# Hotel lobby service robot

**Who needs it, and why**
- A rental firm places robots in hotels for weeks at a time. They greet guests, answer questions, make video calls and walk guests to the lift.
- Children press on them, vans shake them, and one technician repairs them on site.

**What it is**
- A child-height wheeled robot with a moving head that carries a 10.1 inch, 16:10 touchscreen, for which the hotels' app is laid out.

**Targets**
- 3,000 a year.
- At most 1,000 mm high, 460 mm wide and deep, and 25 kg.
- Walks with a guest at 0.7 m/s, can move aside with its face still toward the guest, and takes 1:12 ramps.
- Whichever way it drives, stops short of people and stair edges.
- Parked, it turns its face 80° to either side within 2 s, and leans it back from 5° to 28°.
- Runs 10 h at 28 W on average from a 14.8 V pack. Recharges within 9 h, by itself at a dock or from the hotels' 19 V, 90 W adapters (5.5 x 2.5 mm plug).

**Safety and hard use**
- A 10 N touch on the screen doesn't rock it. A steady 25 N there doesn't tip it over.
- No moving gap at the neck wider than 5 mm.
- A stop control cuts the drives. Stopped or flat, it stands still on a 1:12 ramp. ISO 13482 applies.
- Works from -10 to 45 °C, and survives 3 g knocks in a van.
- Pack changed in 5 minutes with a screwdriver; scuffed covers replaced on site.

**Cost**
- €1,100 factory cost, with tools paid back in two years.

**Maker**
- We assemble and test. Suppliers nearby do die casting, circuit boards, tube bending, thermoforming, machining, sheet metal, forging, plastic and rubber moulding, extrusion, plating and painting.

# The design

## Moving aside without turning away

Two driven wheels and a castor would be cheapest, but they must turn the body before it can move sideways. Three omni wheels move it any way at once, so I put three 100 mm wheels 150 mm from the middle, one behind and two in front.

Straight ahead, the front pair does the work, each rolling 30° off the line of travel. At 0.8 m/s a wheel turns at 0.8 × cos 30° / 0.05 = 13.9 rad/s, or 132 rpm. A 1:12 ramp pulls back with 222 N / 12 = 18.5 N. Brushed 12 V gear motors of 150 rpm and 1 N m give 2 × 1 / 0.05 × cos 30° = 35 N, which leaves room for rolling drag.

Each wheel has its own axle in two 608 bearings, so the gearbox shaft carries torque and not the robot's weight.

## What tips it over

Three wheels stand firmly on any floor, but their triangle is narrow. The inner roller rows put the tipping edge only 70 mm from the middle, and without ballast the robot's 19 kg resist with 186 N × 0.07 m = 13 N m. At the top edge of a fully leant screen, 0.84 m up, that is 15 N. A 10 N touch is safe; a 25 N push is not.

Ballast alone would have to bring the robot to 25 × 0.84 / 0.07 = 300 N, or 31 kg, past the limit. A base of the full 460 mm gives 16.6 N m, or 20 N, which is still short, and it makes an edge to trip over. Four wheels need another drive and some springing.

So six acetal skids stand 6.5 mm above the floor, a pair between each two wheels. The robot rocks about 5° and lands on feet 148 mm out. With its mass centre estimated at 310 mm up, the lever is then about 120 mm, and 186 × 0.12 / 0.84 gives 27 N. Less clearance would catch on the foot of a ramp.

With the mass centre only estimated, 27 N is too thin. So two 90 mm lengths of 50 mm square steel bar hang under the chassis, between the rear wheel and each front one. They add 3.5 kg, which makes 22.6 kg or 222 N, and lower the mass centre to 274 mm. They also draw it 10 mm back, which brings it 5 mm nearer to the triangle's two rear edges. The lever there is 119 mm, and 222 × 0.119 / 0.84 gives 31 N. Before the robot rocks at all, it takes 222 × 0.065 / 0.84 = 17 N.

## Seeing the floor before reaching it

With that mass centre, a wheel lifts at 9.81 × 65 / 274 = 2.3 m/s², so braking is held to 1.5. From 0.8 m/s, with 60 ms to react, it stops in 0.048 + 0.213 = 0.26 m. Two infrared sensors behind a slot in the chest look down and apart, and meet the floor 385 mm ahead of the front wheels.

Six floor sensors in the base see at least 55 mm beyond the wheels. That limits other directions to 0.3 m/s, which takes 48 mm to stop. Five range boards look through a dark strip round the front half. Nothing looks for people behind.

## A skeleton under skins that get scuffed

Load-bearing shells would save sheet metal, but a cracked cover would then take the robot out of service. I carry the loads in steel: a 4 mm chassis, four folded posts of 1.5 mm and a 3 mm top plate. A 25 N push at 0.84 m puts 18.3 N m into the chassis, or 112 N into each pair of posts 164 mm apart. Over a pair's 270 mm² of steel that is under 1 MPa. A 3 g knock in the van is the harder test for the posts' folded ends, which aren't worked out yet.

The covers are ABS, mostly 3 mm on the body and 2.5 mm on the head; the base tub is tougher PC-ABS. Front and rear shells part at the middle and pull forward and back. The flanks are separate panels that pull sideways, since their raised shoulder seats would lock in the shells' moulds.

## A head that points and holds

**Turning.** A touch at the screen's side edge asks 10 N × 0.109 m = 1.1 N m. A 0.3 N m, 50 rpm gear motor through 20 and 80 teeth gives 1.2 N m before losses, and 75°/s, of which I use 60. I rate it at 1 N m, with 2 N m for short times, so a long press at the very edge may move the face. The pinion slips on its hub at 2.6 N m at the head, which spares the teeth when a child twists it.

The hollow sleeve turns in two 40 x 52 bearings, 62 mm apart. The 25 N push loads the upper one most, with 25 × (0.253 + 0.062) / 0.062 = 127 N, of 3,400 N allowed.

**Leaning.** If the 2.7 kg head balances within 50 mm of its axis, it needs 1.3 N m. Spur gears would let it sag without power. A single-start worm with 30 teeth on its wheel has a lead angle of 4.8°, so friction should hold it. At an assumed 45% efficiency, 0.17 N m × 30 gives 2.3 N m. This wheel also has a slipping clutch, set at 6 N m.

## No gap for a child's finger

The underside of the head is one ball of 155 mm radius about the tilt axis. The neck shield is its socket, 3.2 mm larger in radius. The gap stays between 3 and 4.4 mm in every pose, where a loose collar would open and close.

## Ten hours, then the dock

28 W for 10 h is 280 Wh. A 14.8 V, 20 Ah pack would hold 296 when new, but only 237 when worn to 80%. The same 32 cells in a 3 Ah grade make 24 Ah, which is 355 Wh new and 284 Wh worn. The pack lies just above the chassis, where its weight helps. A 3 A charger needs 8 h plus the taper. It reads the pack's thermistor, since lithium cells mustn't be charged in frost. Charging at up to 16.8 V × 3 A = 50 W, beside 28 W of use, leaves 12 W of the 90 W adapter for losses. When the head draws its full 41 W, the charger must cut back.

The rear hatch carries the dock plates and the adapter's jack. A stop button in a dish at the back cuts the drives. Relays then close the wheel motors on themselves, which brakes without power but can't lock a wheel.

## What 3,000 a year pays for

I chose moulds for the shaped covers, where thermoforming would leave every boss and rib to be added. Stamping dies don't pay for so many different sheet pieces, so these are laser cut and folded. One post serves all four corners, and one cheek serves both sides of the head.

The neck support is glass-filled PBT, moulded and then bored at its two bearing seats. Shafts and hubs are turned, and the large pan gear is moulded in acetal. Motors, wheels, bearings, screen, computer, cameras and most sensors are bought.

## Wires, assembly and repair

The head turns only 90° each way, so the cable trunk needs no slip ring. It runs 300 mm up the pan axis, through the sleeve's 28 mm bore, and is tied to the yoke.

Posts, sensor strip, wheel modules, ballast and boards go on the chassis first, then battery tray, woofer and the neck unit. Tub, side panels and shells follow, then deck and collar, the tilt unit and the head. The pack and its hatch come last. For a new pack, two screws free the hatch, one plug parts, and the pack slides out.

## Check against the brief

- **Size and mass:** size met; 418 mm wide, 390 mm deep, about 880 mm high with the face fully back. It comes to 22.6 kg with the ballast that the 25 N push needs, which leaves 2.4 kg for brakes and rear rangers; to be weighed.
- **Walking speed, moving aside:** met; 0.8 m/s ahead, 0.3 m/s otherwise.
- **Ramps:** the force is there, but the ramp rises (148 − 70) / 12 = 6.5 mm by the front skids, all their clearance. They must be shortened, which costs about 1 N of the 31 N per millimetre, and tested.
- **Stopping short:** met on paper at floor edges. For people ahead and beside it isn't shown: the range boards' reach is still to be set, beyond 0.26 m and 48 mm. Missed behind, where people aren't sensed; it backs onto its dock at 0.1 m/s. Ultrasonic rangers in the rear shell must cover that half; how many it takes is to be tested.
- **Face:** met; 90° each way at 60°/s, so 80° takes 1.3 s of the 2 s, leaning 3° to 33°.
- **Screen:** met, 217 x 136 mm, which is 10.1 inch and 16:10.
- **Running time:** met with a warm pack, 355 / 28 = 12.7 h new and 284 / 28 = 10.1 h when worn to 80%. Worn, it has only 4 Wh to spare and falls short in the cold, so that and running in frost are to be tested, and the pack changed before it wears that far.
- **Recharge:** 8 + 0.8 = 8.8 h estimated, barely inside the 9 h, so to be tested; if it runs over, it must charge faster while the robot sleeps. Dock plates and jack are both there; the dock itself isn't drawn yet.
- **10 N touch:** met, 17 N at the worst height.
- **25 N push:** 31 N worked out, with the ballast and a mass centre that is only estimated; a sudden shove carries further, so to be tested.
- **Neck gap:** 4.4 mm at most as drawn; whether the covers' and yoke's tolerances fit in the 0.6 mm left must be worked out.
- **Stop control:** met, it opens the drives' supply. How hard the shorted motors brake from 0.8 m/s must be worked out; past 2.3 m/s² they need resistors. **Standing still on a ramp:** missed; it creeps at an estimated 0.05 m/s. Each wheel needs a spring-applied brake that power releases, strong enough for the ramp but too weak to pitch the robot over; its current comes out of the 28 W. The motors' rear ends all but meet in the middle, so it must sit beside the wheel, and whether it fits there is still to be checked. The model that follows has neither these brakes nor the rear rangers yet, and can't be released without them.
- **ISO 13482, temperature, van knocks:** to be tested, after working out the posts' ends at 3 g and the stop's single transistor against ISO 13482.
- **Pack change in 5 minutes:** to be tested.
- **Covers replaced on site:** to be tested. The front shell's screws are reached only with the rear shell off, and a scuffed skirt costs a whole shell.
- **Cost and payback:** not costed; pieces and moulds must be priced before release, over two years' 6,000 robots. Brushed motors, laser-cut sheet and shared pieces serve them.

design.py (build123d, millimetres) builds the pieces and their assembly, and ends with product, the parts list, where each made piece names the folder of its shop programs. Its other words: bodies: what moves as one, the first standing still; joins: how the copies of a body hold; joints: a tree, each at 0 in the pose drawn; couples: gears, screws, belts and cables; rolls: how it runs on the floor; order: each copy with the way it comes from, and how far; show: about six seconds of the product at work; along: threaded on before the wire is fixed; carries: the load of its use; yearly: how many are made in a year; spec: the ratings, loads, sizes and flows of such a product; drives: what moves each axis; harnesses: wires and cables with their ends, holds and runs, cut to length. Part 1 of 4:

FILE: design.py
"""Hotel lobby service robot: three omni wheels, a steel frame in moulded shells, and a pan-tilt head with a touchscreen. It faces -x."""
import math
from functools import cache

from build123d import *


# ---------------------------------------------------------------- axes and pose
PAN, LEAN = 28, 21
PAN_RANGE, LEAN_RANGE = (-90, 90), (3, 33)
TILT_Z = 699
WHEEL_ANGLES, WHEEL_R, WHEEL_D, WHEEL_W = (0, 120, 240), 150, 100, 38
COLLAR_LEAN = 4

# ---------------------------------------------------------------- mouldings
SHELL_WALL, WALL, SEAM = 3, 2.5, 0.4
LAP, LAP_PLAY, FLANGE_W, FLANGE_T = 2.5, 0.2, 5, 1.8  # the tongues and flanges behind the seams
PILOT_SMALL, PILOT_LARGE = 2.3, 2.8  # for thread-forming screws 2.9 and 3.5
CLEAR_M3, CLEAR_M4 = 3.4, 4.5
SHELL_CORNER, CORNER, THIN_CORNER = SHELL_WALL / 2, WALL / 2, 1  # inside corners are rounded with half the wall
SHUT_OFF = 3  # an edge that would run along a mould's pull leans so many degrees

# Torso: height, half depth, half width, flatness of the flanks, flatness of chest and back (2 is round).
TORSO = [(62, 192, 192, 2, 2), (79, 192, 192, 2, 2), (104, 189, 189, 2, 2), (125, 181, 181, 2.1, 2), (150, 171, 173, 2.4, 2), (190, 162, 168, 3.4, 2.05), (230, 167, 167, 4.1, 2.1), (275, 173, 167, 4.3, 2.15),
         (330, 176, 167, 4.3, 2.15), (400, 174, 166, 4.2, 2.15), (460, 169, 163, 3.6, 2.15), (505, 161, 157, 2.8, 2.1), (540, 150, 147, 2.3, 2.1), (570, 132, 133, 2.1, 2.05)]
SKIRT_Z, STRIP_Z = 68, (79, 104)
SADDLE_Z, SADDLE_RISE, SADDLE_REACH = 534, 30, 178  # the seam under the shoulder deck is one wave from chest to back
PANEL_OUTLINE = [(0, 144), (56, 151), (100, 183), (122, 250), (123, 336), (119, 420), (105, 480), (66, 527), (0, 545)]
PANEL_SCREWS = [(x, z) for x in (-55, 15) for z in (370, 445)]
PANEL_PROPS = [(x, 235) for x in (-103, 103)]
CAP_X, CAP_Y, CAP_Z, CAP_LEAN = -23, 173, 400, 7
CAP_W, CAP_H, CAP_EGG, LINER_H = 146, 220, 0.11, 12
CAP_RIM, CAP_RISE = 2, 22
CAP_SCREWS = [(0, -55), (-30, 45), (30, 45)]
CAP_HOOKS = [(58, 0), (90, 90), (58, 180), (90, 270)]  # distance and direction
HOOK_W, HOOK_T, HOOK_BARB, HOOK_CATCH = 10, 1.6, 0.8, -SHELL_WALL - 0.05
PIR_Z, PIR_D, RANGER_Z, RANGER_D = 437, 16, 388, 22
GRILLE_Z, GRILLE_D, GRILLE_HOLE, GRILLE_PITCH = 313, 92, 2.4, 5
SLOT_Z, SLOT_W, SLOT_H = 229, 120, 14
CHEST_SEAT_X, CHEST_PITCH = -160, 36
SLOT_SEAT_X, SLOT_SENSOR_Y, IR_PITCH, IR_OFFSET = -148, 26, 22, 17
SLOT_SLANT, SLOT_ROLL, SLOT_LIFT, SLOT_LENS = 40, 25, 7, 8  # the slot's two beams slant down and apart, and meet the floor 466 ahead, in the front wheels' tracks
HUMP_W, HUMP_Z, HUMP_CROWN, HUMP_SWEEP, HUMP_BLEND = 196, (200, 486), (185, 188, 175), 300, 6
PLUG_X, PLUG_L = 167, 8  # the white plugs over the rear screws
DISH_X, DISH_Z, DISH_W, DISH_H, STOP_Y, SWITCH_Y, VENT_Z = 160, 425, 116, 50, 34, -30, 335  # the stop button and the main switch stand in a dish in the hump
HATCH_W, HATCH_Z, HATCH_TONGUE_W = 112, (86, 190), 50
HATCH_SEAT, HATCH_PROP, BUMPER_STEM = (167.5, 38, 98.5), (146.5, 40, 168), 4.8
BEACON_X, BEACON_Z, BEACON_D = 173, 226, 10  # receiver for the dock's beacon
PAD_W, PAD_Z, PAD_X, PAD_SLOPE = 104, (90, 158), 190, 11
PLATE_Y, PLATE_RISE, PLATE_W, PLATE_H, PLATE_T, STUD_PITCH = 25, 4, 28, 44, 1.5, 24  # charging plates
TUB = [(166, 20), (182, 33), (189, 52), (192, SKIRT_Z - SEAM)]
TUB_STEP_Z, TUB_STEP = 56, 1.1  # the band under the black strip stands proud of the bowl
# Floor-drop sensors: direction, outer end of the notch
NOTCHES = [*((a, 186, 176, 40) for a in (146, 214)), *((a, 179, 160, 32) for a in (90, 270, 30, 330))]
NOTCH_R, NOTCH_W, DROP_SLANT = 163, 22, 70  # the beams slant outward, and meet the floor 286 and 248 from the middle
TUB_SCREW_ANGLES, TUB_SCREW_R = (60, 180, 300), 110
SKID_R, SKID_SPREAD = 149, 18  # a pair of skids between each two wheels
SKID_D, SKID_H, SKID_SPIGOT = 35, 13.5, 30

# Neck, measured from the tilt axis along the collar's own axis.
DECK_TOP, DECK_NECK_R, DECK_HOLE_R = -128, 123, 97
DECK_GATE_R = 102
COLLAR_R, COLLAR_TOP = 131, -109
NECK_PATCH_W, NECK_PATCH_H = 28, 11  # the raised patch under the collar, in front
SHIELD_R, SHIELD_TOP, SHIELD_T = 126, -112, 2
SHIELD_HOLE_R, SHIELD_SCREW_R, SHIELD_GAP = 99, 105, 3.2
LIP_R, LIP_Z = 116.5, -111  # the shield's lip is level, so it stands proud of the leaning collar under the chin
PILLARS, PILLAR_H = [(x + 9, y) for x in (-75, 75) for y in (-75, 75)], 40

# Head, about the middle of the tilt axis, with the face square to x.
FACE_X, GLASS_X, BEZEL_X, HEAD_R = -135, -130, -123, 155
HEAD_RAYS = [(0, -97, HEAD_R), (55, -94, HEAD_R), (97, -83, HEAD_R), (119, -59, HEAD_R), (128, -30, HEAD_R), (134, 5, HEAD_R), (137, 52, 156), (122, 97, 158), (68, 120, 144), (0, 129, 138)]  # face outline y, z; radius at the ears
HEAD_SIDE, SIDE_DRAFT, HOOD_DRAFT = 123, 0.015, 0.012
CHIN_Z, CHIN_SLOPE, CHIN_BLEND = -80, 0.3, 36  # below this, hood and rear shell are one true ball, so that their gap to the neck stays as it is when the head moves
BROW_W, BROW_END_Z, BROW_Z, BROW_RISE = 220, 99, (118, 125), 1
SCREEN_W, SCREEN_H, SCREEN_Z = 217, 136, 13
LENSES = [(84, 100, 14), (41, 104, 13), (-11, 104, 12), (-36, 104, 12), (-84, 100, 15), (25, 109, 3), (25, 99, 3)]  # y, z, diameter
INSERT_W, INSERT_H, INSERT_Y, INSERT_Z, INSERT_T = 104, 21, 2, 104, 0.5
CHIN_MIC, LENS_RIM = (0, -81, 3), 1  # the outer lenses and the microphone lie in chamfered rims
EAR_R, RING_R, DISC_R, EAR_FLOOR, EAR_TOP = 96, 54.4, 42, 121, 133.5
EAR_GRILLE_D, EAR_HOLE, EAR_PITCH = 56, 1.6, 3.4
EAR_SCREW_R, EAR_BOARD_SCREW_R, SPEAKER_PITCH = 29, 41, 33
NECK_SLOT, EAR_SOCKET_ANGLE = (25, 110, 71), 35
EAR_FINGERS, FINGER_SPAN, EAR_CATCH_Z, EAR_WINDOW_W = (45, 135, 225, 315), 8, EAR_FLOOR + 2.95, 11
RING_CREST_Z, RING_FLAT_X, FINGER_ROOT_Z = EAR_FLOOR + 2.45, RING_R - 0.4, EAR_TOP - 3
HEAD_PLUG_X = 139  # the plugs over the rear head shell's screws
CROWN_W, CROWN_X = 132, -66
CROWN_SCREWS, BRIDGE_Z = [(x, y) for x in (-42, -14) for y in (-42, 42)], 112
SCREEN_SCREWS = [(y, z) for y in (-66, 66) for z in (-70, 93)]
HOOD_SCREWS = [(-30, -86), (30, -86), (-22, 117), (22, 117), (-102, 94), (102, 94)]
CAMERA_SCREWS, CAMERA_SEAT_X = [(56, 105), (-52, 105), (71, 104), (-71, 104)], -126

# ---------------------------------------------------------------- frame
CHASSIS_Z, CHASSIS_T, CHASSIS_R = 104, 4, 179
FLOOR_Z = CHASSIS_Z + CHASSIS_T
SHEET, TOP_Z, TOP_T = 1.5, 501, 3
POST_X, POST_Y, POST_W, POST_FLANGE, POST_HOLE_Y = 118, 82, 42, 26, 10
SIDE_Y = POST_Y + POST_W / 2
INNER_Y, OUTER_Y = POST_Y - POST_HOLE_Y, POST_Y + POST_HOLE_Y
FRONT_SCREW_Z, REAR_SCREW_Z = {-1: (192, 472), 1: (206, 486)}, (226, 458)  # the front screws are staggered, left and right, so that each faces a driver hole in the post behind it
DRIVER_HOLE = 8.5
CHEEK_Y, CHEEK_BACK = 72, 92
BACK_SCREWS = [(y, z) for y in (-56, 56) for z in (-26, 26)]
POST_TAB_W, POST_SCREW_IN, POST_SCREW_Y = 33, 15, 8
SIDE_PLATE_Z, SIDE_SCREW_Z = (345, 470), (357, 458)
WOOFER_SCREW_Z = (GRILLE_Z - 35, GRILLE_Z + 35)
CLINCH_M3, CLINCH_M4 = 4.2, 5.4  # holes for self-clinching nuts and standoffs
BATTERY, BATTERY_X, STRAP_X, STRAP_W, STRAP_SCREW_Y = (114, 104, 72), 86, 70, 34, 65
BATTERY_PLAY, BATTERY_PAD, FOAM_T, FOAM_GAP = 0.4, (30, 90), 3, 2  # foam is drawn as cut, and is squeezed by a third
TRAY_WALL_X, TRAY_W = BATTERY_X - BATTERY[0] / 2 - BATTERY_PLAY - SHEET, 90
BLADES_AT, BLADES, BLADES_PITCH = (28, 146), (12, 26, 9), 40  # the pack slides onto this connector
GROMMETS = [(-137, 0), (8, 84), (8, -84)]
GROMMET_D, MIDDLE_GROMMET_D, NECK_GROMMET_D = 22, 40, 30
BALLAST, BALLAST_R, BALLAST_ANGLES, BALLAST_SCREW_Y, BALLAST_SINK = (50, 90, 50), 146, (63, 297), 30, 4  # the bars lie clear of the post screws and the tub's screw wells

# ---------------------------------------------------------------- wheel drives, radii from the robot's middle
MOTOR_R, MOTOR_PCD, MOTOR_PILOT, SHAFT_D, SHAFT_FLAT = 101, 28, 22, 8, 3
BRACKET_T, BRACKET_W, BRACKET_SCREWS = 3, 64, [(x, r) for x in (-25, 25) for r in (70, 85)]
HOUSING_D, HOUSING_L, HOUSING_BORE, KEY_HOLE = 36, 35, 19, 5
WHEEL_BEARING = (8, 22, 7)  # 608
AXLE_R, AXLE_SOCKET_D, AXLE_SHOULDER, AXLE_L, AXLE_SCREW_Z = 107, 16, 18, 55.8, 7
HUB_L = 24
TIGHT, TIGHT_IN_PLASTIC = 0.01, 0.08  # interference of bearing seats, on the diameter
JOURNAL_R, SLIP_R = (SHAFT_D + 0.008) / 2, (SHAFT_D - 0.01) / 2  # ground to m5 and to g6

# ---------------------------------------------------------------- pan drive
PAN_BEARING, PAN_BEARING_Z = (40, 52, 7), (521, 583)  # 6808
PAN_TOP = PAN_BEARING_Z[1] + PAN_BEARING[2]
SUPPORT, SUPPORT_LEGS = (90, 104), [(x, y) for x in (-38, 38) for y in (-38, 38)]
SUPPORT_PINS, SUPPORT_PIN_D, PILOT_PLAY = [(0, -47), (0, 47)], 4, 0.04
SLEEVE_Z, SLEEVE_BORE, SLEEVE_HEAD, SLEEVE_SHOULDER, SPIGOT_D, SPIGOT_H = (518.8, 603), 28, 51, 43.5, 31, 4
GEAR_SCREWS, YOKE_SCREWS = [polar(17, a) for a in range(45, 360, 90)], [polar(21, a) for a in range(45, 360, 90)]
PAN_MODULE, PINION_TEETH, GEAR_TEETH, GEAR_W, GEAR_Z, BACKLASH = 1, 20, 80, 7, 510.8, 0.12
PAN_CENTRES = PAN_MODULE * (PINION_TEETH + GEAR_TEETH) / 2
SMALL_HUB_D, SMALL_HUB_L, SMALL_SHAFT, SMALL_FLAT, SMALL_PITCH, SMALL_PILOT = 10.5, 6, 4, 1.5, 17, 7  # 25 mm gear motors
PINION_SEAT, PINION_FLANGE = 8, 16
FLAG_R, FLAG_W, FLAG_T, FLAG_SLOT, STOP_ANGLE = 31, 16, 3, 7, 106
BUFFER_ANGLE, HOME_SCREWS = 120, [(46, -7), (46, 7)]

# ---------------------------------------------------------------- tilt drive, about the tilt axis
YOKE_Y, YOKE_T, YOKE_W, YOKE_FOOT = 55, 3, 64, SLEEVE_Z[1] - TILT_Z
YOKE_FLOAT = 1.2  # the left bearing floats so far each way on the shaft, which takes up the bends' error
TILT_BEARING = (8, 16, 5)  # F688
WORM_MODULE, WORM_PITCH_D, WORM_TEETH, WORM_WHEEL_W, WORM_Y, WORM_BACKLASH = 1.5, 18, 30, 10, 34, 0.25
WORM_CENTRES, WORM_LEAD = (WORM_PITCH_D + WORM_MODULE * WORM_TEETH) / 2, math.pi * WORM_MODULE
WORM_HELIX = math.degrees(math.atan(WORM_MODULE / WORM_PITCH_D))
WORM_END, WORM_THREAD, WORM_GAP = 17.15, 10, 18  # half lengths
WORM_CHAMFER = 4  # down past the root, so that the thread runs out without a feather edge
WORM_BRACKET_X, WORM_WEB, WORM_REACH, PIVOT_Z = (-14, 18), 5, 10, (26, 35)  # the upper leg leaves room to lift the worm over the motor's shaft
PIVOT_L, PIVOT_TIP, WORM_FLOAT = 20, (3.96, 9), 0.05
WORM_BRACKET_SCREWS, ENCODER_SCREWS, TILT_STOP_R = [(x, z) for z in (-8, 8) for x in (25, 38)], [(25, -8), (25, 8)], 24
CLUTCH_SEAT, CLUTCH_FLANGE, CLUTCH_BOSS, HUB_BOSS, HUB_FLANGE, HUB_SCREWS = 12, 36, 18, 16, 30, [polar(11.5, a) for a in range(45, 360, 90)]
TILT_SHAFT_L = 2 * (CHEEK_Y + SHEET)

# ---------------------------------------------------------------- head frame and boards
CHEEK_H, FACE_STUDS = 76, [(y, z) for y in (-86, 86) for z in (-26, 26)]
BRIDGE_X, BRIDGE_W, BRIDGE_SCREWS = -28, 40, [(-40, 30), (-20, 30)]
GLASS, GLASS_PLAY, GLASS_RIB_PITCH = (228, 148, 5), 0.3, 70
COMPUTER_Z, COMPUTER_HOLES = 20, [(x, y) for x in (-56, 56) for y in (-36, 36)]
FAN, FAN_BORE, FAN_HUB, FAN_HOLES = (40, 10), 37.4, 21, [(x, y) for x in (-16, 16) for y in (-16, 16)]
BOARD_T, SHORT_STANDOFF, LONG_STANDOFF = 1.6, 10, 20
MOTION_BOARD, MOTION_AT, MOTION_HOLES = (92, 116), (-73, 0), [(x, y) for x in (-41, 41) for y in (-36, 36)]
POWER_BOARD, POWER_AT, POWER_HOLES = (132, 58), (4, 127), [(x, y) for x in (-61, 12, 61) for y in (-24, 24)]
RANGE_BOARD, RANGE_R, RANGE_ANGLES, RANGE_HOLES = (30, 44), 159, (96, 152, 180, 208, 264), [(-9, -16), (-9, 16)]
RANGE_PAIRS, RANGE_PAIR_PITCH, RANGE_EYE_Z, TUNNEL_D = (-13, 0, 13), 6, 3.6, 4.2
MIC_BOARD, MIC_HOLES, MIC_RING = (54, 66), [(0, -28), (0, 28)], [(0, 0), *(polar(18, a) for a in range(30, 360, 60))]
MIC_Z, MIC_H = BRIDGE_Z - SHEET + SHORT_STANDOFF, 1.25
SOUND_TUBE_Z = MIC_Z + BOARD_T + MIC_H + FOAM_GAP
EAR_BOARD_R = (36, 52)
ANTENNA, ANTENNA_AT, TOUCH_FOIL, TOUCH_FOIL_AT, FOIL_T = (30, 10), (-95, 72), (14, 34), (-109, 35), 0.4

X, Y, Z = Vector(1, 0, 0), Vector(0, 1, 0), Vector(0, 0, 1)
UP, DOWN = (Align.CENTER, Align.CENTER, Align.MIN), (Align.CENTER, Align.CENTER, Align.MAX)
HERE, FLIP, BACKWARD = Location(), Rot(180, 0, 0), Plane.YZ.location
FORWARD = Rot(0, 0, 180) * BACKWARD
TURNED = Rot(0, 0, PAN)
NECK = Pos(0, 0, TILT_Z) * TURNED
HEAD = NECK * Rot(0, LEAN, 0)
COLLAR = Pos(0, 0, TILT_Z) * Rot(0, -COLLAR_LEAN, 0)
CAPS = [Pos(CAP_X, side * CAP_Y, CAP_Z) * Rot(0, -CAP_LEAN, 0) * Rot(0, 0, 90 + 90 * side) * Rot(90, 0, 0) for side in (-1, 1)]
EARS = [HEAD * Rot(-90 * side, 0, 0) for side in (-1, 1)]
PAD = Pos(PAD_X, 0, sum(PAD_Z) / 2) * Rot(0, 90 - PAD_SLOPE, 0) * Rot(0, 0, 90)


# ================================================================ common features
def facing(at, way):
    """A place whose z points along way."""
    return Plane(origin=at, z_dir=way).location


def rod(at, way, d, length, draft=0):
    """A round feature that starts d across and widens by its draft."""
    plane = Plane(origin=at, z_dir=way)
    if draft:
        return Solid.make_cone(d / 2, d / 2 + length * math.tan(math.radians(draft)), length, plane)
    return Solid.make_cylinder(d / 2, length, plane)


def pilot(at, way, d, depth):
    """The cored hole for a thread-forming screw."""
    return rod(at, way, d + 0.1, depth, -0.6)


def boss(at, way, d=6, length=30, hole=PILOT_SMALL):
    """A hollow boss, from its seat toward the wall that carries it."""
    return rod(at, way, d, length, 1) - pilot(at, way, hole, length)


def well(at, way, inset=0.0, d=14, length=110, draft=1.2):
    """A cup that sinks a screw from the skin to its seat; inset by the wall, it is the room for head and driver."""
    return rod(Vector(at) + way * inset, way, d - 2 * inset, length, draft)


def section(points):
    """Half section of a round piece, as radius and height; a third number rounds that corner."""
    with BuildSketch(Plane.XZ) as sketch:
        Polygon(*(p[:2] for p in points), align=None)
        for r, z, radius in (p for p in points if len(p) > 2):
            fillet(sketch.vertices().sort_by_distance((r, z, 0))[0], radius)
    return sketch.sketch


def rounded(plane, width, height, radius, at=(0, 0)):
    with BuildSketch(plane) as sketch:
        with Locations(at):
            RectangleRounded(width, height, radius)
    return sketch.sketch


def half_round(plane, r, side):
    """Half a disc before (-1) or behind (1) the seam at x = 0, whose edge leans as it crosses the seam."""
    (x, y), (run, rise) = polar(r, 90 - SHUT_OFF), polar(r / 10, SHUT_OFF)
    with BuildSketch(plane) as sketch:
        with BuildLine():
            arc = ThreePointArc((side * x, y), (side * r, 0), (side * x, -y))
            Polyline(arc @ 1, (side * (x - run), -y - rise), (side * (x - run), y + rise), arc @ 0)
        make_face()
    return sketch.sketch


def perforation(d, pitch):
    """Centres of a round field of holes in staggered rows."""
    n = int(d / pitch)
    spots = [(i * pitch * math.sqrt(3) / 2, (j + i % 2 / 2) * pitch) for i in range(-n, n + 1) for j in range(-n, n + 1)]
    return [p for p in spots if math.hypot(*p) < d / 2 - 0.5]


def evenly(rows, count):
    """Rows at even steps of their first column, on curves that never overshoot; each with its slopes."""
    rates = [[(v - u) / (b[0] - a[0]) for u, v in zip(a, b)] for a, b in zip(rows, rows[1:])]
    slopes = [rates[0], *([2 * p * q / (p + q) if p * q > 0 else 0 for p, q in zip(a, b)] for a, b in zip(rates, rates[1:])), rates[-1]]
    out = []
    for i in range(count):
        s = rows[0][0] + i * (rows[-1][0] - rows[0][0]) / (count - 1)
        k = max(j for j in range(len(rows) - 1) if rows[j][0] <= s)
        h = rows[k + 1][0] - rows[k][0]
        t = (s - rows[k][0]) / h
        out.append([(1 + 2 * t) * (1 - t) ** 2 * a + t * (1 - t) ** 2 * h * p + t * t * (3 - 2 * t) * b + t * t * (t - 1) * h * q for a, b, p, q in zip(rows[k], rows[k + 1], slopes[k], slopes[k + 1])])
    near = [(out[max(i - 1, 0)], out[min(i + 1, count - 1)]) for i in range(count)]
    return [(row, [(v - u) / (b[0] - a[0]) for u, v in zip(a, b)]) for row, (a, b) in zip(out, near)]


# ================================================================ the skin
def torso_radius(depth, width, flank, chest, angle):
    r = width
    for _ in range(12):
        x, y = polar(r, angle)
        r /= (abs(x / depth) ** flank + abs(y / width) ** chest) ** (2 / (flank + chest))
    return r


@cache
def torso(inset, toward):
    """A little more than the half of the torso that faces the angle toward, inset under its skin."""
    wires = []
    for (z, depth, width, *flat), slope in evenly(TORSO, 30):
        depth, width = depth - inset * math.hypot(1, slope[1]), width - inset * math.hypot(1, slope[2])
        points = [Vector(*polar(torso_radius(depth, width, *flat, a), a), z) for a in range(toward - 100, toward + 101, 10)]
        wires.append(Wire([Edge.make_spline(points, parameters=list(range(len(points)))), Edge.make_line(points[-1], points[0])]))
    return Solid.make_loft(wires)


def saddle(x):
    return SADDLE_Z + SADDLE_RISE * math.cos(math.pi * x / SADDLE_REACH)


def shell_span(side, bottom):
    """What the front (-1) or rear (1) shell covers, from its lower edge to the deck; the front one reaches on under the other."""
    with BuildPart() as span:
        with BuildSketch(Plane.XZ):
            with BuildLine():
                start, top = SEAM / 2 if side > 0 else -LAP, [(side * x, saddle(x)) for x in range(12, 167, 14)]
                Spline(*top)
                Polyline(top[-1], (side * 260, top[-1][1] - 10), (side * 260, bottom), (side * start, bottom), (side * start, saddle(0) - start * math.tan(math.radians(SHUT_OFF))), top[0])
            make_face()
        extrude(amount=260, both=True)
    return span.part


@cache
def panel_prism(inset):
    """The outline of the side panels, right through the torso."""
    low, high, wide = PANEL_OUTLINE[0][1], PANEL_OUTLINE[-1][1], max(x for x, _ in PANEL_OUTLINE)
    half = [(x * (1 - inset / wide), z - inset * (2 * z - low - high) / (high - low)) for x, z in PANEL_OUTLINE]
    run, rise = polar(1, SHUT_OFF)
    with BuildPart() as prism:
        with BuildSketch(Plane.XZ.offset(-260)):
            with BuildLine():
                for side in (-1, 1):
                    add(Edge.make_spline([Vector(side * x, z) for x, z in half], tangents=[Vector(side * run, rise), Vector(-side * run, rise)], scale=False))
            make_face()
        extrude(amount=520, dir=(0, -1, 0))
    return prism.part


def egg(z, share=1.0, inset=0.0):
    """The outline of a shoulder cap at height z over its seat."""
    turns = [polar(1, a) for a in range(180, 540, 30)]
    points = [Vector(-(CAP_W / 2 * share - inset) * s * (1 + CAP_EGG * c), (CAP_H / 2 * share - inset) * c, z) for c, s in turns]
    return Face(Wire([Edge.make_spline(points, periodic=True, parameters=list(range(len(points) + 1)))]))


def cap_dome(inset):
    """A shoulder cap's outline under its dome, inset under its skin."""
    shares = [1.05 - 0.103 * k for k in range(11)]
    with BuildPart() as dome:
        add(Solid.make_loft([egg(CAP_RIM + CAP_RISE * (1 - s * s) - 1.1 * inset, s).outer_wire() for s in shares]))
        loft([egg(-inset, inset=inset + 0.4), egg(2 * CAP_RISE, inset=inset + 2)], mode=Mode.INTERSECT)
    return dome.part


def plinth(inset):
    """The raised seat of the left shoulder cap."""
    with BuildPart() as seat:
        loft([CAPS[0] * egg(-60, inset=inset - 3), CAPS[0] * egg(-inset, inset=inset)])
        if inset == SHELL_WALL:
            fillet(seat.faces().sort_by(Axis.Y)[0].edges(), SHELL_CORNER)
    return seat.part


@cache
def hump(inset):
    """The raised back."""
    middle, height = sum(HUMP_Z) / 2, HUMP_Z[1] - HUMP_Z[0]
    axis_x = HUMP_CROWN[1] - HUMP_SWEEP
    with BuildPart() as back:
        loft([rounded(Plane.YZ.offset(x), HUMP_W - 2 * (inset + lean), height - 2 * (inset + lean), 32 - inset - lean, (0, middle)) for x, lean in ((100, -2), (200, 3))])
        with BuildSketch(Plane.XZ):
            with BuildLine():
                crown = ThreePointArc(*[(x - inset, z) for x, z in zip(HUMP_CROWN, (HUMP_Z[0] - 10, middle, HUMP_Z[1] + 10))])
                Polyline(crown @ 1, (axis_x, HUMP_Z[1] + 10), (axis_x, HUMP_Z[0] - 10), crown @ 0)
            make_face()
        barrel = revolve(axis=Axis((axis_x, 0, 0), Z), revolution_arc=90, mode=Mode.PRIVATE)
        add(barrel.rotate(Axis((axis_x, 0, 0), Z), -45), mode=Mode.INTERSECT)
        fillet(back.faces().sort_by(Axis.X)[-1].edges(), 8 - inset)
    return back.part


def humped_back(inset):
    """The rear half of the torso with its hump blended in, less the dish for the switches."""
    with BuildPart() as back:
        add(torso(inset, 0))
        add(hump(inset))
        fillet(back.edges(Select.NEW), HUMP_BLEND + inset)
        loft([rounded(Plane.YZ.offset(DISH_X - inset + x), DISH_W + 2 * (inset + flare), DISH_H + 2 * (inset + flare), 22 + inset + flare, (0, DISH_Z)) for x, flare in ((0, 0), (36, 9))], mode=Mode.SUBTRACT)
        fillet(back.edges(Select.NEW), SHELL_CORNER + SHELL_WALL - inset)
        fillet(back.faces().sort_by_distance((DISH_X - inset, 0, DISH_Z))[0].edges(), SHELL_CORNER + inset)
    return back.part


@cache
def dock_pad(inset):
    """The sloping pad at the rear that meets the charging dock."""
    with BuildPart() as pad:
        loft([rounded(Plane.YZ.offset(x), PAD_W - 2 * (inset + lean), PAD_Z[1] - PAD_Z[0] - 2 * (inset + lean), 8 - inset - lean, (0, sum(PAD_Z) / 2)) for x, lean in ((140, -1), (210, 1))])
        split(bisect_by=Plane(PAD).offset(-inset), keep=Keep.BOTTOM)
        if inset == SHELL_WALL:
            fillet(pad.faces().sort_by(Axis.X)[-1].edges(), SHELL_CORNER)
    return pad.part


def hood_radius(x, y, z, full):
    """The hood's radius at x, on the ray through a point of the face's outline."""
    face = math.hypot(y, z)
    if z < CHIN_Z:
        return (math.sqrt(full ** 2 - x ** 2) ** CHIN_BLEND + (face + CHIN_SLOPE * (x - FACE_X) * (x / FACE_X) ** 4) ** CHIN_BLEND) ** (1 / CHIN_BLEND)
    return math.sqrt(full ** 2 - (full ** 2 - (face - HOOD_DRAFT * FACE_X) ** 2) * abs(x / FACE_X) ** 1.7) + HOOD_DRAFT * x


def head_section(x, inset):
    """The head's outline at x: the face's outline flows back into a ball with a flattened top."""
    half = []
    for y, z, full in HEAD_RAYS:
        if x < 0:
            here, before, behind = (hood_radius(x + step, y, z, full) for step in (0, -0.5, 0.5))
            r = here - inset * math.hypot(1, behind - before)
        else:
            r = (full - inset) * math.sqrt(1 - (x / (HEAD_R - inset)) ** 2)
        half.append((math.atan2(y, -z), r))
    ring, level = half + [(2 * math.pi - a, r) for a, r in half[-2::-1]], Vector(0, half[0][1], 0)  # it starts and ends level, under the chin
    return Wire([Edge.make_spline([Vector(x, r * math.sin(a), -r * math.cos(a)) for a, r in ring], [level, level], parameters=[a for a, _ in ring], scale=False)])


@cache
def head(inset, side):
    """A little more than the front (-1) or rear (1) half of the head between its flat sides, inset under its skin."""
    if side < 0:
        stations = [(FACE_X + inset) * k / 12 for k in range(12, -2, -1)]
    else:
        stations = [(HEAD_R - inset) * math.sin(math.radians(a)) for a in range(-2, 89, 9)]
    near, far, flank = -(LAP + 1) * side, 170 * side, HEAD_SIDE - inset
    with BuildPart() as half:
        add(Solid.make_loft([head_section(x, inset) for x in stations]))
        with BuildSketch(Plane.XY.offset(-200)):
            Polygon(*[(x, way * (flank - SIDE_DRAFT * x * side)) for x, way in ((near, -side), (far, -side), (far, side), (near, side))], align=None)
        extrude(amount=400, mode=Mode.INTERSECT)
    return half.part


@cache
def head_room(side):
    """The room inside the front (-1) or rear (1) half of the head, rounded where its flat sides meet the ball."""
    with BuildPart() as room:
        add(head(WALL, side))
        flats = room.faces().filter_by(GeomType.PLANE).sort_by(Axis.Y)
        fillet((flats[0].edges() + flats[-1].edges()).filter_by(GeomType.BSPLINE), CORNER)
    return room.part


def head_lap(side):
    """What is cut from the front (-1) or rear (1) half of the head at their seam: the front has the tongue above the ears, and the rear below them."""
    def core(inset, reach, up):
        return split(extrude(Face(head_section(0, inset)), reach, both=True, mode=Mode.PRIVATE), Plane.XY, Keep.TOP if up > 0 else Keep.BOTTOM, mode=Mode.PRIVATE)

    with BuildPart() as waste:
        with Locations((side * (SEAM / 2 - 10), 0)):
            Box(20, 400, 400)
        add(core((WALL + LAP_PLAY) / 2, LAP, -side), mode=Mode.SUBTRACT)
        add(core((WALL - LAP_PLAY) / 2, LAP + SEAM, side))
    return waste.part


def crown_prism(inset):
    """The outline of the white crown, seen from above."""
    w, x = CROWN_W / 2 - inset, CROWN_X + inset
    with BuildPart() as prism:
        with BuildSketch(Plane.XY.offset(100)) as outline:
            Polygon((10, -w - 1), (10, w + 1), (x, w - 7), (x, 7 - w), align=None)
            fillet(outline.vertices().group_by(Axis.X)[0], 34 - inset)
        extrude(amount=120)
    return prism.part


@cache
def deck_rim(angle, inset):
    """Radius and height, about the collar's axis, at which the deck meets the torso."""
    rows = [row for row, _ in evenly(TORSO, 1000)]
    r, h = 150, -160
    for _ in range(25):
        p = (COLLAR * Pos(*polar(r, angle), h)).position
        _, *sizes = min(rows, key=lambda row: abs(row[0] - p.Z))
        r += 0.7 * (torso_radius(*sizes, math.degrees(math.atan2(p.Y, p.X))) - inset - math.hypot(p.X, p.Y))
        h += 0.7 * (saddle(p.X) + SEAM - p.Z)
    return r, h


def deck_curve(angle, inset):
    """The deck from its rolled edge up the hollow to the neck, inset under its skin."""
    r, h = deck_rim(angle, 0)
    run, rise = r - DECK_NECK_R, DECK_TOP - h
    w, k = 10 * run / math.hypot(run, 12), 11 * rise / math.hypot(rise, 16)
    steps = [(0, 0), (0.16 * w, 0.48 * k), (0.5 * w, 0.85 * k), (w, k), *((w + u * (run - w), k + v * (rise - k)) for u, v in ((0.24, 0.09), (0.55, 0.32), (0.82, 0.65), (1, 1)))]
    curve = [Vector(r - u, h + v) for u, v in steps]
    ways = [(b - a).normalized() for a, b in zip(curve, curve[1:])]
    inward = [Vector(-t.Y, t.X) for t in ways] + [Vector(0, -1)]
    return [deck_rim(angle, inset)] + [tuple(p + (a + b) * (inset / (1 + a.dot(b))))[:2] for p, a, b in zip(curve[1:], inward, inward[1:])]


def corner_arc(before, corner, after, radius):
    """Start, middle and end of the arc that rounds a corner."""
    a, b = ((Vector(p) - Vector(corner)).normalized() for p in (before, after))
    half = math.acos(a.dot(b)) / 2
    return [tuple(Vector(corner) + step * radius)[:2] for step in (a / math.tan(half), (a + b).normalized() * (1 / math.sin(half) - 1), b / math.tan(half))]


def round_the_neck(outline):
    """A ring through radial sections, symmetric left and right; outline(angle) gives each section as runs of points."""
    wires = []
    for angle in range(-10, 191, 10):
        runs = [[Vector(*polar(r, angle), h) for r, h in run] for run in outline(angle)]
        wires.append(Wire([Edge.make_spline(run, parameters=list(range(len(run)))) if len(run) > 2 else Edge.make_line(*run) for run in runs]))
    with BuildPart() as ring:
        add(Solid.make_loft(wires))
        split(bisect_by=Plane.XZ, keep=Keep.BOTTOM)
        mirror(about=Plane.XZ)
    return ring.part


# ================================================================ covers of the body
FRONT_SEATS = [(-POST_X, side * OUTER_Y, z) for side, levels in FRONT_SCREW_Z.items() for z in levels]
REAR_SEATS = [(POST_X, y, z) for y in (-INNER_Y, INNER_Y) for z in REAR_SCREW_Z]
HATCH_SEATS, HATCH_PROPS = ([(x, side * y, z) for side in (-1, 1)] for x, y, z in (HATCH_SEAT, HATCH_PROP))
CHEST_SEATS = [(CHEST_SEAT_X, side * CHEST_PITCH / 2, z) for z in (PIR_Z, RANGER_Z) for side in (-1, 1)]
SLOT_SENSORS = [Pos(SLOT_SEAT_X, side * SLOT_SENSOR_Y, SLOT_Z + SLOT_LIFT) * Rot(side * SLOT_ROLL, 0, 0) * FORWARD for side in (-1, 1)]
CHEST_SEATS += [(place * Pos(side * IR_PITCH / 2, IR_OFFSET)).position for place in SLOT_SENSORS for side in (-1, 1)]
BEACON_SEATS = [(BEACON_X, side * CHEST_PITCH / 2, BEACON_Z) for side in (-1, 1)]
PANEL_SEATS = [(x, -SIDE_Y - SHEET, z) for x, z in PANEL_SCREWS]
TUB_SEATS = [(*polar(TUB_SCREW_R, a), CHASSIS_Z) for a in TUB_SCREW_ANGLES]
SKIDS = [polar(SKID_R, a + side * SKID_SPREAD) for a in TUB_SCREW_ANGLES for side in (-1, 1)]
STUDS = [(y, PLATE_RISE + side * STUD_PITCH / 2) for y in (-PLATE_Y, PLATE_Y) for side in (-1, 1)]
DROP_HOLES = [(-19, side * IR_PITCH / 2, 8) for side in (-1, 1)]  # from the lenses
DROP_SENSORS = [Rot(0, 0, a) * Pos(r, 0, z) for a, _, r, z in NOTCHES]
DROP_SEATS = [(place * Pos(hole)).position for place in DROP_SENSORS for hole in DROP_HOLES]
STRIP_TABS, STRIP_SCREW_R = (108, 165, 195, 252), 173
STRIP_GATE = (*polar(CHASSIS_R + 2.5, STRIP_TABS[1]), STRIP_Z[1] + LAP)
PLUMB = Plane(COLLAR.inverse()).z_dir
DECK_SEATS = [(COLLAR.inverse() * Pos(x, y, TOP_Z + TOP_T + PILLAR_H)).position for x, y in PILLARS]
SHIELD_SCREWS = [polar(SHIELD_SCREW_R, a) for a in range(20, 360, 90)]


def slot_prism(grow):
    with BuildPart() as prism:
        with BuildSketch(Plane.YZ.offset(-130)):
            with Locations((0, SLOT_Z)):
                SlotOverall(SLOT_W + 2 * grow, SLOT_H + 2 * grow)
        extrude(amount=-70)
    return prism.part


def seam_slab(start, end):
    """A slice across the body, between two values of x."""
    return Solid.make_box(end - start, 440, 500, Plane((start, -220, SKIRT_Z - 1)))


def make_front_shell():
    with BuildPart() as room:
        add(torso(SHELL_WALL, 180))
        add([boss(p, -X, 7, 50, PILOT_LARGE) for p in FRONT_SEATS] + [boss(p, -X) for p in CHEST_SEATS], mode=Mode.SUBTRACT)
    with BuildPart() as shell:
        add(torso(0, 180))
        add(shell_span(-1, STRIP_Z[1] + SEAM), mode=Mode.INTERSECT)
        add(room.part, mode=Mode.SUBTRACT)
        add(seam_slab(-SEAM / 2, 2 * LAP) - torso((SHELL_WALL + LAP_PLAY) / 2, 180), mode=Mode.SUBTRACT)  # leaves the tongue
        add(panel_prism(0), mode=Mode.SUBTRACT)
        add(slot_prism(0), mode=Mode.SUBTRACT)
        with BuildSketch(Plane.YZ.offset(CHEST_SEAT_X)):  # sensor ports and the woofer's grille
            with Locations((0, PIR_Z)):
                Circle(PIR_D / 2)
            with Locations((0, RANGER_Z)):
                Circle(RANGER_D / 2)
            with Locations([(y, GRILLE_Z + z) for y, z in perforation(GRILLE_D, GRILLE_PITCH)]):
                Circle(GRILLE_HOLE / 2)
        extrude(amount=-25, mode=Mode.SUBTRACT, clean=False)
    return shell.part


def hatch_prism(inset):
    with BuildPart() as prism:
        extrude(rounded(Plane.YZ.offset(POST_X - 5), HATCH_W - 2 * inset, HATCH_Z[1] - HATCH_Z[0] - 2 * inset, 10 - inset, (0, sum(HATCH_Z) / 2)), 90)
    return prism.part


TUB_TONGUE_R = (TUB[-1][0] - 2.65, TUB[-1][0] - 1.45)


def make_rear_shell():
    with BuildPart() as room:
        add(humped_back(SHELL_WALL))
        add([well(p, X) for p in REAR_SEATS] + [boss(p, X) for p in BEACON_SEATS], mode=Mode.SUBTRACT)
    with BuildPart() as shell:
        add(humped_back(0))
        add(shell_span(1, SKIRT_Z), mode=Mode.INTERSECT)
        add(room.part, mode=Mode.SUBTRACT)
        add(seam_slab(-LAP, LAP + SEAM) & torso((SHELL_WALL - LAP_PLAY) / 2, 0), mode=Mode.SUBTRACT)  # rebates for the tongues of the front shell and the tub
        add(rod((0, 0, 0), Z, 2 * (TUB_TONGUE_R[1] + LAP_PLAY), SKIRT_Z + LAP), mode=Mode.SUBTRACT)
        add([panel_prism(0) - block((0, 0, 0), 400, 2 * SIDE_Y, TILT_Z), hatch_prism(0)], mode=Mode.SUBTRACT)
        add([well(p, X, 2) for p in REAR_SEATS], mode=Mode.SUBTRACT)
        add([rod(p, X, CLEAR_M4, 3) for p in REAR_SEATS] + [rod((BEACON_X, 0, BEACON_Z), X, BEACON_D, 20)], mode=Mode.SUBTRACT)
        with BuildSketch(Plane.YZ.offset(DISH_X - 5)):  # stop button, 19 x 13 rocker switch and vents
            with Locations((STOP_Y, DISH_Z)):
                Circle(16.2 / 2)
            with Locations((SWITCH_Y, DISH_Z)):
                Rectangle(19.2, 13)
            with Locations((0, VENT_Z)):
                with GridLocations(44, 8, 2, 6):
                    SlotOverall(36, 3)
        extrude(amount=40, mode=Mode.SUBTRACT)
    return shell.part


def hatch_tongue(inset):
    """The outline of the tongue with which the hatch hooks behind the rear shell."""
    with BuildPart() as prism:
        extrude(rounded(Plane.YZ.offset(POST_X), HATCH_TONGUE_W - 2 * inset, 7 - 2 * inset, 1, (0, HATCH_Z[1])), 70)
    return prism.part


def make_battery_hatch():
    """The dock pad and the skin round it: it hooks in at the top, two screws hold it below, and its two props keep the pack on its connector."""
    under = SHELL_WALL + LAP_PLAY
    with BuildPart() as room:
        add(torso(SHELL_WALL, 0))
        add(dock_pad(SHELL_WALL))
        add([hatch_tongue(0) - torso(under + FLANGE_T, 0)] + [well(p, X, d=11) for p in HATCH_SEATS] + [boss(p, X, 8.5, hole=BUMPER_STEM) for p in HATCH_PROPS], mode=Mode.SUBTRACT)
    with BuildPart() as hatch:
        add(torso(0, 0))
        add(dock_pad(0))
        fillet(hatch.edges(Select.NEW), SHELL_CORNER)
        add(hatch_prism(SEAM), mode=Mode.INTERSECT)
        add(hatch_tongue(0) & torso(under, 0))
        add(room.part, mode=Mode.SUBTRACT)
        add([well(p, X, 2, d=11) for p in HATCH_SEATS], mode=Mode.SUBTRACT)
        add([rod(p, X, CLEAR_M3 + 0.4, 3) for p in HATCH_SEATS], mode=Mode.SUBTRACT)
        add([rod((PAD * Pos(*at)).position - X * 8, X, d, 16) for at, d in [((0, PLATE_RISE), 9), *((stud, 3.9) for stud in STUDS)]], mode=Mode.SUBTRACT)  # jack and plate studs
    return hatch.part


@cache
def make_left_side_panel():
    """A flange runs all round it behind the two shells, which hold its edge down."""
    props, under = [(x, -SIDE_Y, z) for x, z in PANEL_PROPS], SHELL_WALL + LAP_PLAY
    with BuildPart() as room:
        add(torso(SHELL_WALL, 270))
        add(panel_prism(SEAM + 2), mode=Mode.INTERSECT)
        add(torso(under + FLANGE_T, 270))
        add(plinth(SHELL_WALL))
        add([well(p, -Y) for p in PANEL_SEATS] + [boss(p, -Y, 11, 70, 8.3) for p in props], mode=Mode.SUBTRACT)
    with BuildPart() as panel:
        add(torso(0, 270))
        add(panel_prism(SEAM), mode=Mode.INTERSECT)
        add(torso(under, 270) & panel_prism(-FLANGE_W))
        split(bisect_by=Plane.XZ.offset(90))
        split(bisect_by=Plane.XY.offset(PANEL_OUTLINE[0][1] - FLANGE_W + 0.4))  # a flat for the gate
        add(plinth(0))
        root = panel.edges(Select.NEW)[0] @ 0.5
        add(room.part, mode=Mode.SUBTRACT)
        add([well(p, -Y, 2) for p in PANEL_SEATS], mode=Mode.SUBTRACT)
        add([rod(p, -Y, CLEAR_M4, 3) for p in PANEL_SEATS], mode=Mode.SUBTRACT)
        with Locations([CAPS[0] * Rot(0, 0, a) * Pos(r + 0.1 - 2, 0) for r, a in CAP_HOOKS]):  # eyes for the liner's hooks
            Box(4, HOOK_W + 0.6, 8, mode=Mode.SUBTRACT)
        fillet(panel.edges().sort_by_distance(root)[0], SHELL_CORNER)
    return panel.part


def make_right_side_panel():
    with BuildPart() as panel:
        mirror(make_left_side_panel(), about=Plane.XZ)
    return panel.part


def hook_lean(z):
    """How far a hook's outer face, along which the mould shuts off, has leaned inward at a height."""
    return (z - HOOK_CATCH) * math.tan(math.radians(SHUT_OFF))


def make_cap_liner():
    """Its four hooks have return ramps: the cap pulls off with about 80 N, and bares the side panel's screws."""
    roof, catch = LINER_H - 2, HOOK_CATCH
    with BuildPart() as room:
        loft([egg(0, inset=2), egg(roof, inset=2.4)])
        fillet(room.faces().sort_by(Axis.Z)[-1].edges(), THIN_CORNER)
    with BuildPart() as liner:
        loft([egg(0), egg(LINER_H, inset=0.4)])
        add(room.part, mode=Mode.SUBTRACT)
        for r, a in CAP_HOOKS:
            root = r - hook_lean(roof)
            with BuildSketch(Plane.XZ.rotated((0, 0, a))):
                Polygon((root - HOOK_T - 0.15, roof), (r - HOOK_T, catch - 4), (r - 0.5, catch - 4), (r + HOOK_BARB, catch - 1), (r + HOOK_BARB, catch - 0.5), (r, catch + 0.07), (root, roof), align=None)
            hook = extrude(amount=HOOK_W, both=True, mode=Mode.PRIVATE)
            with BuildSketch(Plane.YZ.rotated((0, 0, a))):
                Polygon((-HOOK_W / 2, catch - 5), (HOOK_W / 2, catch - 5), (HOOK_W / 2 + 0.4, roof), (-HOOK_W / 2 - 0.4, roof), align=None)
            add(hook & extrude(amount=r + 5, mode=Mode.PRIVATE))
        with Locations([Rot(0, 0, a) * Pos(r - hook_lean(roof) + 2, 0, roof) for r, a in CAP_HOOKS]):  # the mould reaches each barb through a window
            Box(4, HOOK_W + 3, 2, align=UP, mode=Mode.SUBTRACT)
        add([rod((x, y, roof), Z, CLEAR_M3, 2) for x, y in CAP_SCREWS], mode=Mode.SUBTRACT)
    return liner.part


def make_shoulder_cap():
    with BuildPart() as room:
        add(cap_dome(WALL))
        add([boss((x, y, 0), Z) for x, y in CAP_SCREWS], mode=Mode.SUBTRACT)
    with BuildPart() as cap:
        add(cap_dome(0))
        add(room.part, mode=Mode.SUBTRACT)
    return cap.part


def make_slot_window():
    with BuildPart() as flange:
        add(slot_prism(4))
        add(torso(SHELL_WALL + 0.1, 180), mode=Mode.INTERSECT)
    with BuildPart() as window:
        add(slot_prism(-0.2))
        add(torso(0.8, 180), mode=Mode.INTERSECT)
        add(flange.part)
        add(torso(SHELL_WALL + 1.4, 180), mode=Mode.SUBTRACT)
    return window.part


def tub_body(inset):
    """The bowl under the skirt, up to the black strip."""
    wall = [(TUB[0][0] - inset / 4, TUB[0][1] + inset), (TUB[1][0] - 0.85 * inset, TUB[1][1] + inset / 2), *((r - inset, z) for r, z in TUB[2:])]
    top = STRIP_Z[0] - SEAM + inset
    with BuildPart() as bowl:
        with BuildSketch(Plane.XZ):
            with BuildLine():
                Spline(*wall)
                Polyline(wall[-1], (wall[-1][0] + 0.3, top), (0, top), (0, wall[0][1]), wall[0])
            make_face()
        revolve(axis=Axis.Z)
    return bowl.part


def tub_rib(start, end, height):
    """A drafted rib on the tub's floor."""
    run = Vector(end) - Vector(start)
    with BuildPart() as rib:
        loft([rounded(Plane((*start, TUB[0][1] + z), run, Z), run.length, wide, 0.2, (run.length / 2, 0)) for z, wide in ((0, 2.2), (height, 1.5))])
    return rib.part


def tub_rebate():
    """What the rear shell, which comes further down, takes from the tub's rim."""
    low, height = SKIRT_Z - SEAM, 20
    with BuildPart() as rebate:
        extrude(section([(-SEAM / 2, low), (260, low), (260, low + height), (-SEAM / 2 - height * math.tan(math.radians(SHUT_OFF)), low + height)]), 260, both=True)
    return rebate.part


def make_base_tub():
    bottom = TUB[0][1]
    with BuildPart() as room:
        add(tub_body(SHELL_WALL))
        for a in TUB_SCREW_ANGLES:  # ribs lead a knock on each skid into a screw well and the wall
            add(tub_rib(polar(TUB_SCREW_R, a), polar(200, a), 28), mode=Mode.SUBTRACT)
            for turn in (a - SKID_SPREAD, a + SKID_SPREAD):
                add([tub_rib(polar(SKID_R, turn), end, 13.5) for end in (polar(TUB_SCREW_R, a), polar(200, turn))], mode=Mode.SUBTRACT)
        add([boss(p, -Z) for p in DROP_SEATS] + [rod((*at, bottom + 14), -Z, 7, 14, 1) for at in SKIDS], mode=Mode.SUBTRACT)
    with BuildPart() as tub:
        add(tub_body(0))
        add(room.part, mode=Mode.SUBTRACT)
        add(tub_rebate(), mode=Mode.SUBTRACT)
        (inner, outer), band = TUB_TONGUE_R, TUB[2][0] + 0.8
        for start, rim in ((91, STRIP_Z[0] - SEAM), (271, SKIRT_Z - SEAM)):  # tongues inside the strip and the rear shell
            revolve(Rot(0, 0, start) * section([(inner, rim - 1), (outer, rim - 1), (outer, rim + LAP - 0.4), (outer - 0.3, rim + LAP), (inner, rim + LAP)]), Axis.Z, 178)
        revolve(Rot(0, 0, 90) * section([(band - TUB_STEP, TUB_STEP_Z), (band + 3, TUB_STEP_Z), (band + 3, TUB_STEP_Z - 12), (band - TUB_STEP - 0.6, TUB_STEP_Z - 12)]), Axis.Z, 180, mode=Mode.SUBTRACT)
        add([well(p, -Z, length=CHASSIS_Z - bottom - 1) for p in TUB_SEATS] + [Pos(*at, bottom - 1.2) * ring(SKID_SPIGOT - 4, SKID_SPIGOT, 2) for at in SKIDS])
        add([well(p, -Z, 2) for p in TUB_SEATS], mode=Mode.SUBTRACT)
        add([rod(p, -Z, CLEAR_M4, 3) for p in TUB_SEATS] + [pilot((*at, bottom), Z, PILOT_LARGE, 12) for at in SKIDS], mode=Mode.SUBTRACT)
        for a, end, *_ in NOTCHES:
            extrude(rounded(Plane.XY.offset(bottom).rotated((0, 0, a)), end - NOTCH_R, NOTCH_W, 2, ((end + NOTCH_R) / 2, 0)), 35, mode=Mode.SUBTRACT)
        for a in WHEEL_ANGLES:
            extrude(rounded(Plane.XY.offset(bottom).rotated((0, 0, a)), WHEEL_W + 6, WHEEL_D - 4, 6, (WHEEL_R, 0)), 25, mode=Mode.SUBTRACT)
    return tub.part

def make_sensor_strip():
    (low, high), r0, r1 = STRIP_Z, TORSO[1][1], TORSO[2][1]
    with BuildPart() as strip:
        with BuildSketch(Plane.XZ):
            with BuildLine():
                for inset in (0, WALL):
                    ThreePointArc((r0 - inset, low), ((r0 + r1) / 2 + 0.5 - inset, (low + high) / 2), (r1 - inset, high))
                Line((r0, low), (r0 - WALL, low))
                Line((r1, high), (r1 - WALL, high))
            make_face()
        revolve(axis=Axis.Z)
        lip = r1 - SHELL_WALL - 0.7  # a lip inside the front shell, and a rebate for the tub's tongue
        revolve(section([(r1 - 1, high), (lip, high), (lip - 0.7, high + LAP), (lip - 1.8, high + LAP), (lip - 1.9, high - 2), (r1 - 1, high - 2)]), Axis.Z)
        add(rod((0, 0, low), Z, 2 * (TUB_TONGUE_R[1] + LAP_PLAY), LAP), mode=Mode.SUBTRACT)
        split(bisect_by=Plane((-SEAM / 2, 0, low), z_dir=(-1, 0, -0.015)))
        with BuildSketch(Plane.XY.offset(high)):  # tabs under the chassis
            with Locations([Rot(0, 0, a) * Pos(STRIP_SCREW_R, 0) for a in STRIP_TABS]):
                with Locations((5, 0)):
                    RectangleRounded(20, 12, 1)
                Circle((CLEAR_M3 + 0.6) / 2, mode=Mode.SUBTRACT)
        extrude(amount=-WALL)
        add(rod(STRIP_GATE, -Z, 4.6, LAP + 1))  # the stub that the sprue leaves
    return strip.part


BAFFLE_X, BAFFLE_W = (11, TORSO[1][1] - 3.2 - RANGE_R), 40


def baffle_ways():
    """Six tunnels, and the slot for the board, into which they open."""
    back, edge, eyes = BAFFLE_X[0], RANGE_BOARD[0] / 2, [y + side * RANGE_PAIR_PITCH / 2 for y in RANGE_PAIRS for side in (-1, 1)]
    with BuildPart() as slot:
        with BuildSketch(Plane.XY.offset(0.05)):
            with Locations((edge - 5, 0)):
                Trapezoid(BAFFLE_W + 1, 10, 90 - SHUT_OFF, rotation=-90)
        extrude(amount=BOARD_T - 0.1)
    return [*(rod((back, y, RANGE_EYE_Z), X, TUNNEL_D, 20, -0.6) for y in eyes), *(block((edge - 5, y, 1), 10, 3.4, 2) for y in eyes), slot.part]


def make_range_baffle():
    """Black rubber that is bonded over a range board's edge with silicone and bears on the strip: each emitter and each receiver has a tunnel of its own."""
    back, front = BAFFLE_X
    with BuildPart() as baffle:
        loft([rounded(Plane.YZ.offset(x), BAFFLE_W - less, 9 - less, 1, (0, 2.8)) for x, less in ((back, 0), (front, 0.6))])
        add(rod((-RANGE_R, 0, -5), Z, 2 * (RANGE_R + front) + 1.6, 15, -7), mode=Mode.INTERSECT)
        add(baffle_ways(), mode=Mode.SUBTRACT)
    return baffle.part


def make_skid():
    """A cup whose shallow cone rides up a sill. It stands 6.5 above the floor and catches the robot when it has rocked 5 degrees, the least that lets it onto a 1:12 ramp."""
    spigot, rim = SKID_SPIGOT / 2 + 0.3, SKID_D / 2
    with BuildPart() as skid:
        revolve(section([(1.9, 0), (5.8, 0), (6.3, WALL - SKID_H, THIN_CORNER), (spigot - 0.15, 7.7 - SKID_H, CORNER), (spigot, 0), (rim, 0), (rim - 0.2, 6.3 - SKID_H, CORNER + WALL),
                         (6.5, -SKID_H), (4.1, -SKID_H, THIN_CORNER), (3.8, -SHELL_WALL, 0.4), (1.9, -SHELL_WALL)]), Axis.Z)
    return skid.part


def make_shoulder_deck():
    def outline(angle):
        outer, inner = deck_curve(angle, 0), deck_curve(angle, WALL)
        top, under = (DECK_HOLE_R, DECK_TOP), (DECK_HOLE_R, DECK_TOP - WALL)
        r, h = deck_rim(angle, SHELL_WALL + 3 * LAP_PLAY)  # a lip hangs inside the shells
        lip = [inner[3], (r - 1.9, h + 0.5), (r - 1.7, h - 4), (r - 0.4, h - 4), (r, h), outer[0]]
        cove = corner_arc(under, inner[-1], inner[-2], CORNER)
        return [outer, [outer[-1], top], [top, under], [under, cove[0]], cove, [cove[-1], *inner[-2:2:-1]], *zip(lip, lip[1:])]

    with BuildPart() as cups:
        add([well(p, PLUMB, length=45, draft=5) for p in DECK_SEATS] + [rod((x, y, DECK_TOP - 7), Z, 6, 7, 1) for x, y in SHIELD_SCREWS])
        split(bisect_by=Plane.XY.offset(DECK_TOP - 1), keep=Keep.BOTTOM)
    with BuildPart() as deck:
        add(round_the_neck(outline))
        add(cups.part)
        foot, crest = (Vector(p) for p in deck_curve(180, 0)[-2:])
        upper, lower = (crest + (foot - crest).normalized() * along for along in (1.2, 1.2 + NECK_PATCH_H))
        span = math.degrees(NECK_PATCH_W / lower.X)
        revolve(Rot(0, 0, 180 - span / 2) * section([(p.X, p.Y + rise) for p, rise in ((upper, -2), (lower, -2), (lower, 0.9), (upper, 0.9))]), Axis.Z, span)
        add([well(p, PLUMB, 2, length=45, draft=5) for p in DECK_SEATS], mode=Mode.SUBTRACT)
        add([rod(p - Z, Z, CLEAR_M4 + 0.3, 4) for p in DECK_SEATS] + [rod((x, y, DECK_TOP + 1), -Z, PILOT_SMALL, 11) for x, y in SHIELD_SCREWS], mode=Mode.SUBTRACT)
    return deck.part


def make_collar():
    foot = DECK_TOP + 2
    with BuildPart() as collar:
        with BuildSketch(Plane.XZ) as outline:
            with BuildLine():
                flare = ThreePointArc((DECK_NECK_R, DECK_TOP), (DECK_NECK_R + 2.5, DECK_TOP + 7), (COLLAR_R, COLLAR_TOP - 4))
                bead = ThreePointArc(flare @ 1, (COLLAR_R - 1.2, COLLAR_TOP - 1), (COLLAR_R - 4, COLLAR_TOP))
                Polyline(bead @ 1, (COLLAR_R - 4.6, COLLAR_TOP - 5), (DECK_NECK_R + 0.2, DECK_TOP + 8), (DECK_NECK_R - 2, foot), (SHIELD_SCREW_R - 6, foot), (SHIELD_SCREW_R - 6, DECK_TOP), flare @ 0)
            make_face()
            fillet(outline.vertices().sort_by_distance((DECK_NECK_R - 2, foot, 0))[0], CORNER)
        revolve(axis=Axis.Z)
        add([rod((x, y, DECK_TOP), Z, CLEAR_M3, 2) for x, y in SHIELD_SCREWS], mode=Mode.SUBTRACT)
        add(rod((DECK_GATE_R - 1, 0, DECK_TOP), Z, 9, 2), mode=Mode.SUBTRACT)  # room for the scar of the deck's gate
    return collar.part


def shield_top(inset):
    """The shield's flange and its level lip, solid below, inset under their skin."""
    return rod((0, 0, SHIELD_TOP - inset), -Z, 2 * COLLAR_R, 30) + rod(PLUMB * (LIP_Z - inset), -PLUMB, 2 * (LIP_R - inset), 14, 5)


def shield_ball(inset):
    return Solid.make_sphere(HEAD_R + SHIELD_GAP + inset)


def shield_room(up, top, radius, draft=0):
    """The room under the shield's flange or lip, rounded where it meets the socket, whose lower edge it blunts."""
    with BuildPart() as room:
        add(rod(up * top, -up, 2 * radius, 30, draft))
        add(shield_ball(SHIELD_T), mode=Mode.SUBTRACT)
        fillet(room.edges().sort_by(Axis((0, 0, 0), up))[-1], THIN_CORNER)
        add(rod((0, 0, DECK_TOP), Z, 2 * SHIELD_SCREW_R, 3))
    return room.part


def make_neck_shield():
    """A socket that follows the ball of the head too closely for a child's finger, 3 to 4.4 in every pose, and covers the neck slot."""
    seats = [(x, y, DECK_TOP + 2) for x, y in SHIELD_SCREWS]
    with BuildPart() as room:
        add([shield_room(Z, SHIELD_TOP - SHIELD_T, COLLAR_R), shield_room(PLUMB, LIP_Z, LIP_R - SHIELD_T - 0.2, 5)])
        add([well(p, Z, d=10.5, length=16) for p in seats], mode=Mode.SUBTRACT)
    with BuildPart() as shield:
        add(Pos(0, 0, DECK_TOP) * ring(2 * SHIELD_HOLE_R, 2 * SHIELD_R, 40))
        add(shield_top(0), mode=Mode.INTERSECT)
        add([shield_ball(0), room.part], mode=Mode.SUBTRACT)
        add([well(p, Z, 1.6, d=10.5, length=16) for p in seats], mode=Mode.SUBTRACT)
        add([rod(p, Z, CLEAR_M3, 2) for p in seats], mode=Mode.SUBTRACT)
    return shield.part


# ================================================================ covers of the head
def screen_outline(x, grow):
    return rounded(Plane.YZ.offset(x), SCREEN_W + 2 * grow, SCREEN_H + 2 * grow, 9 + grow, (0, SCREEN_Z))
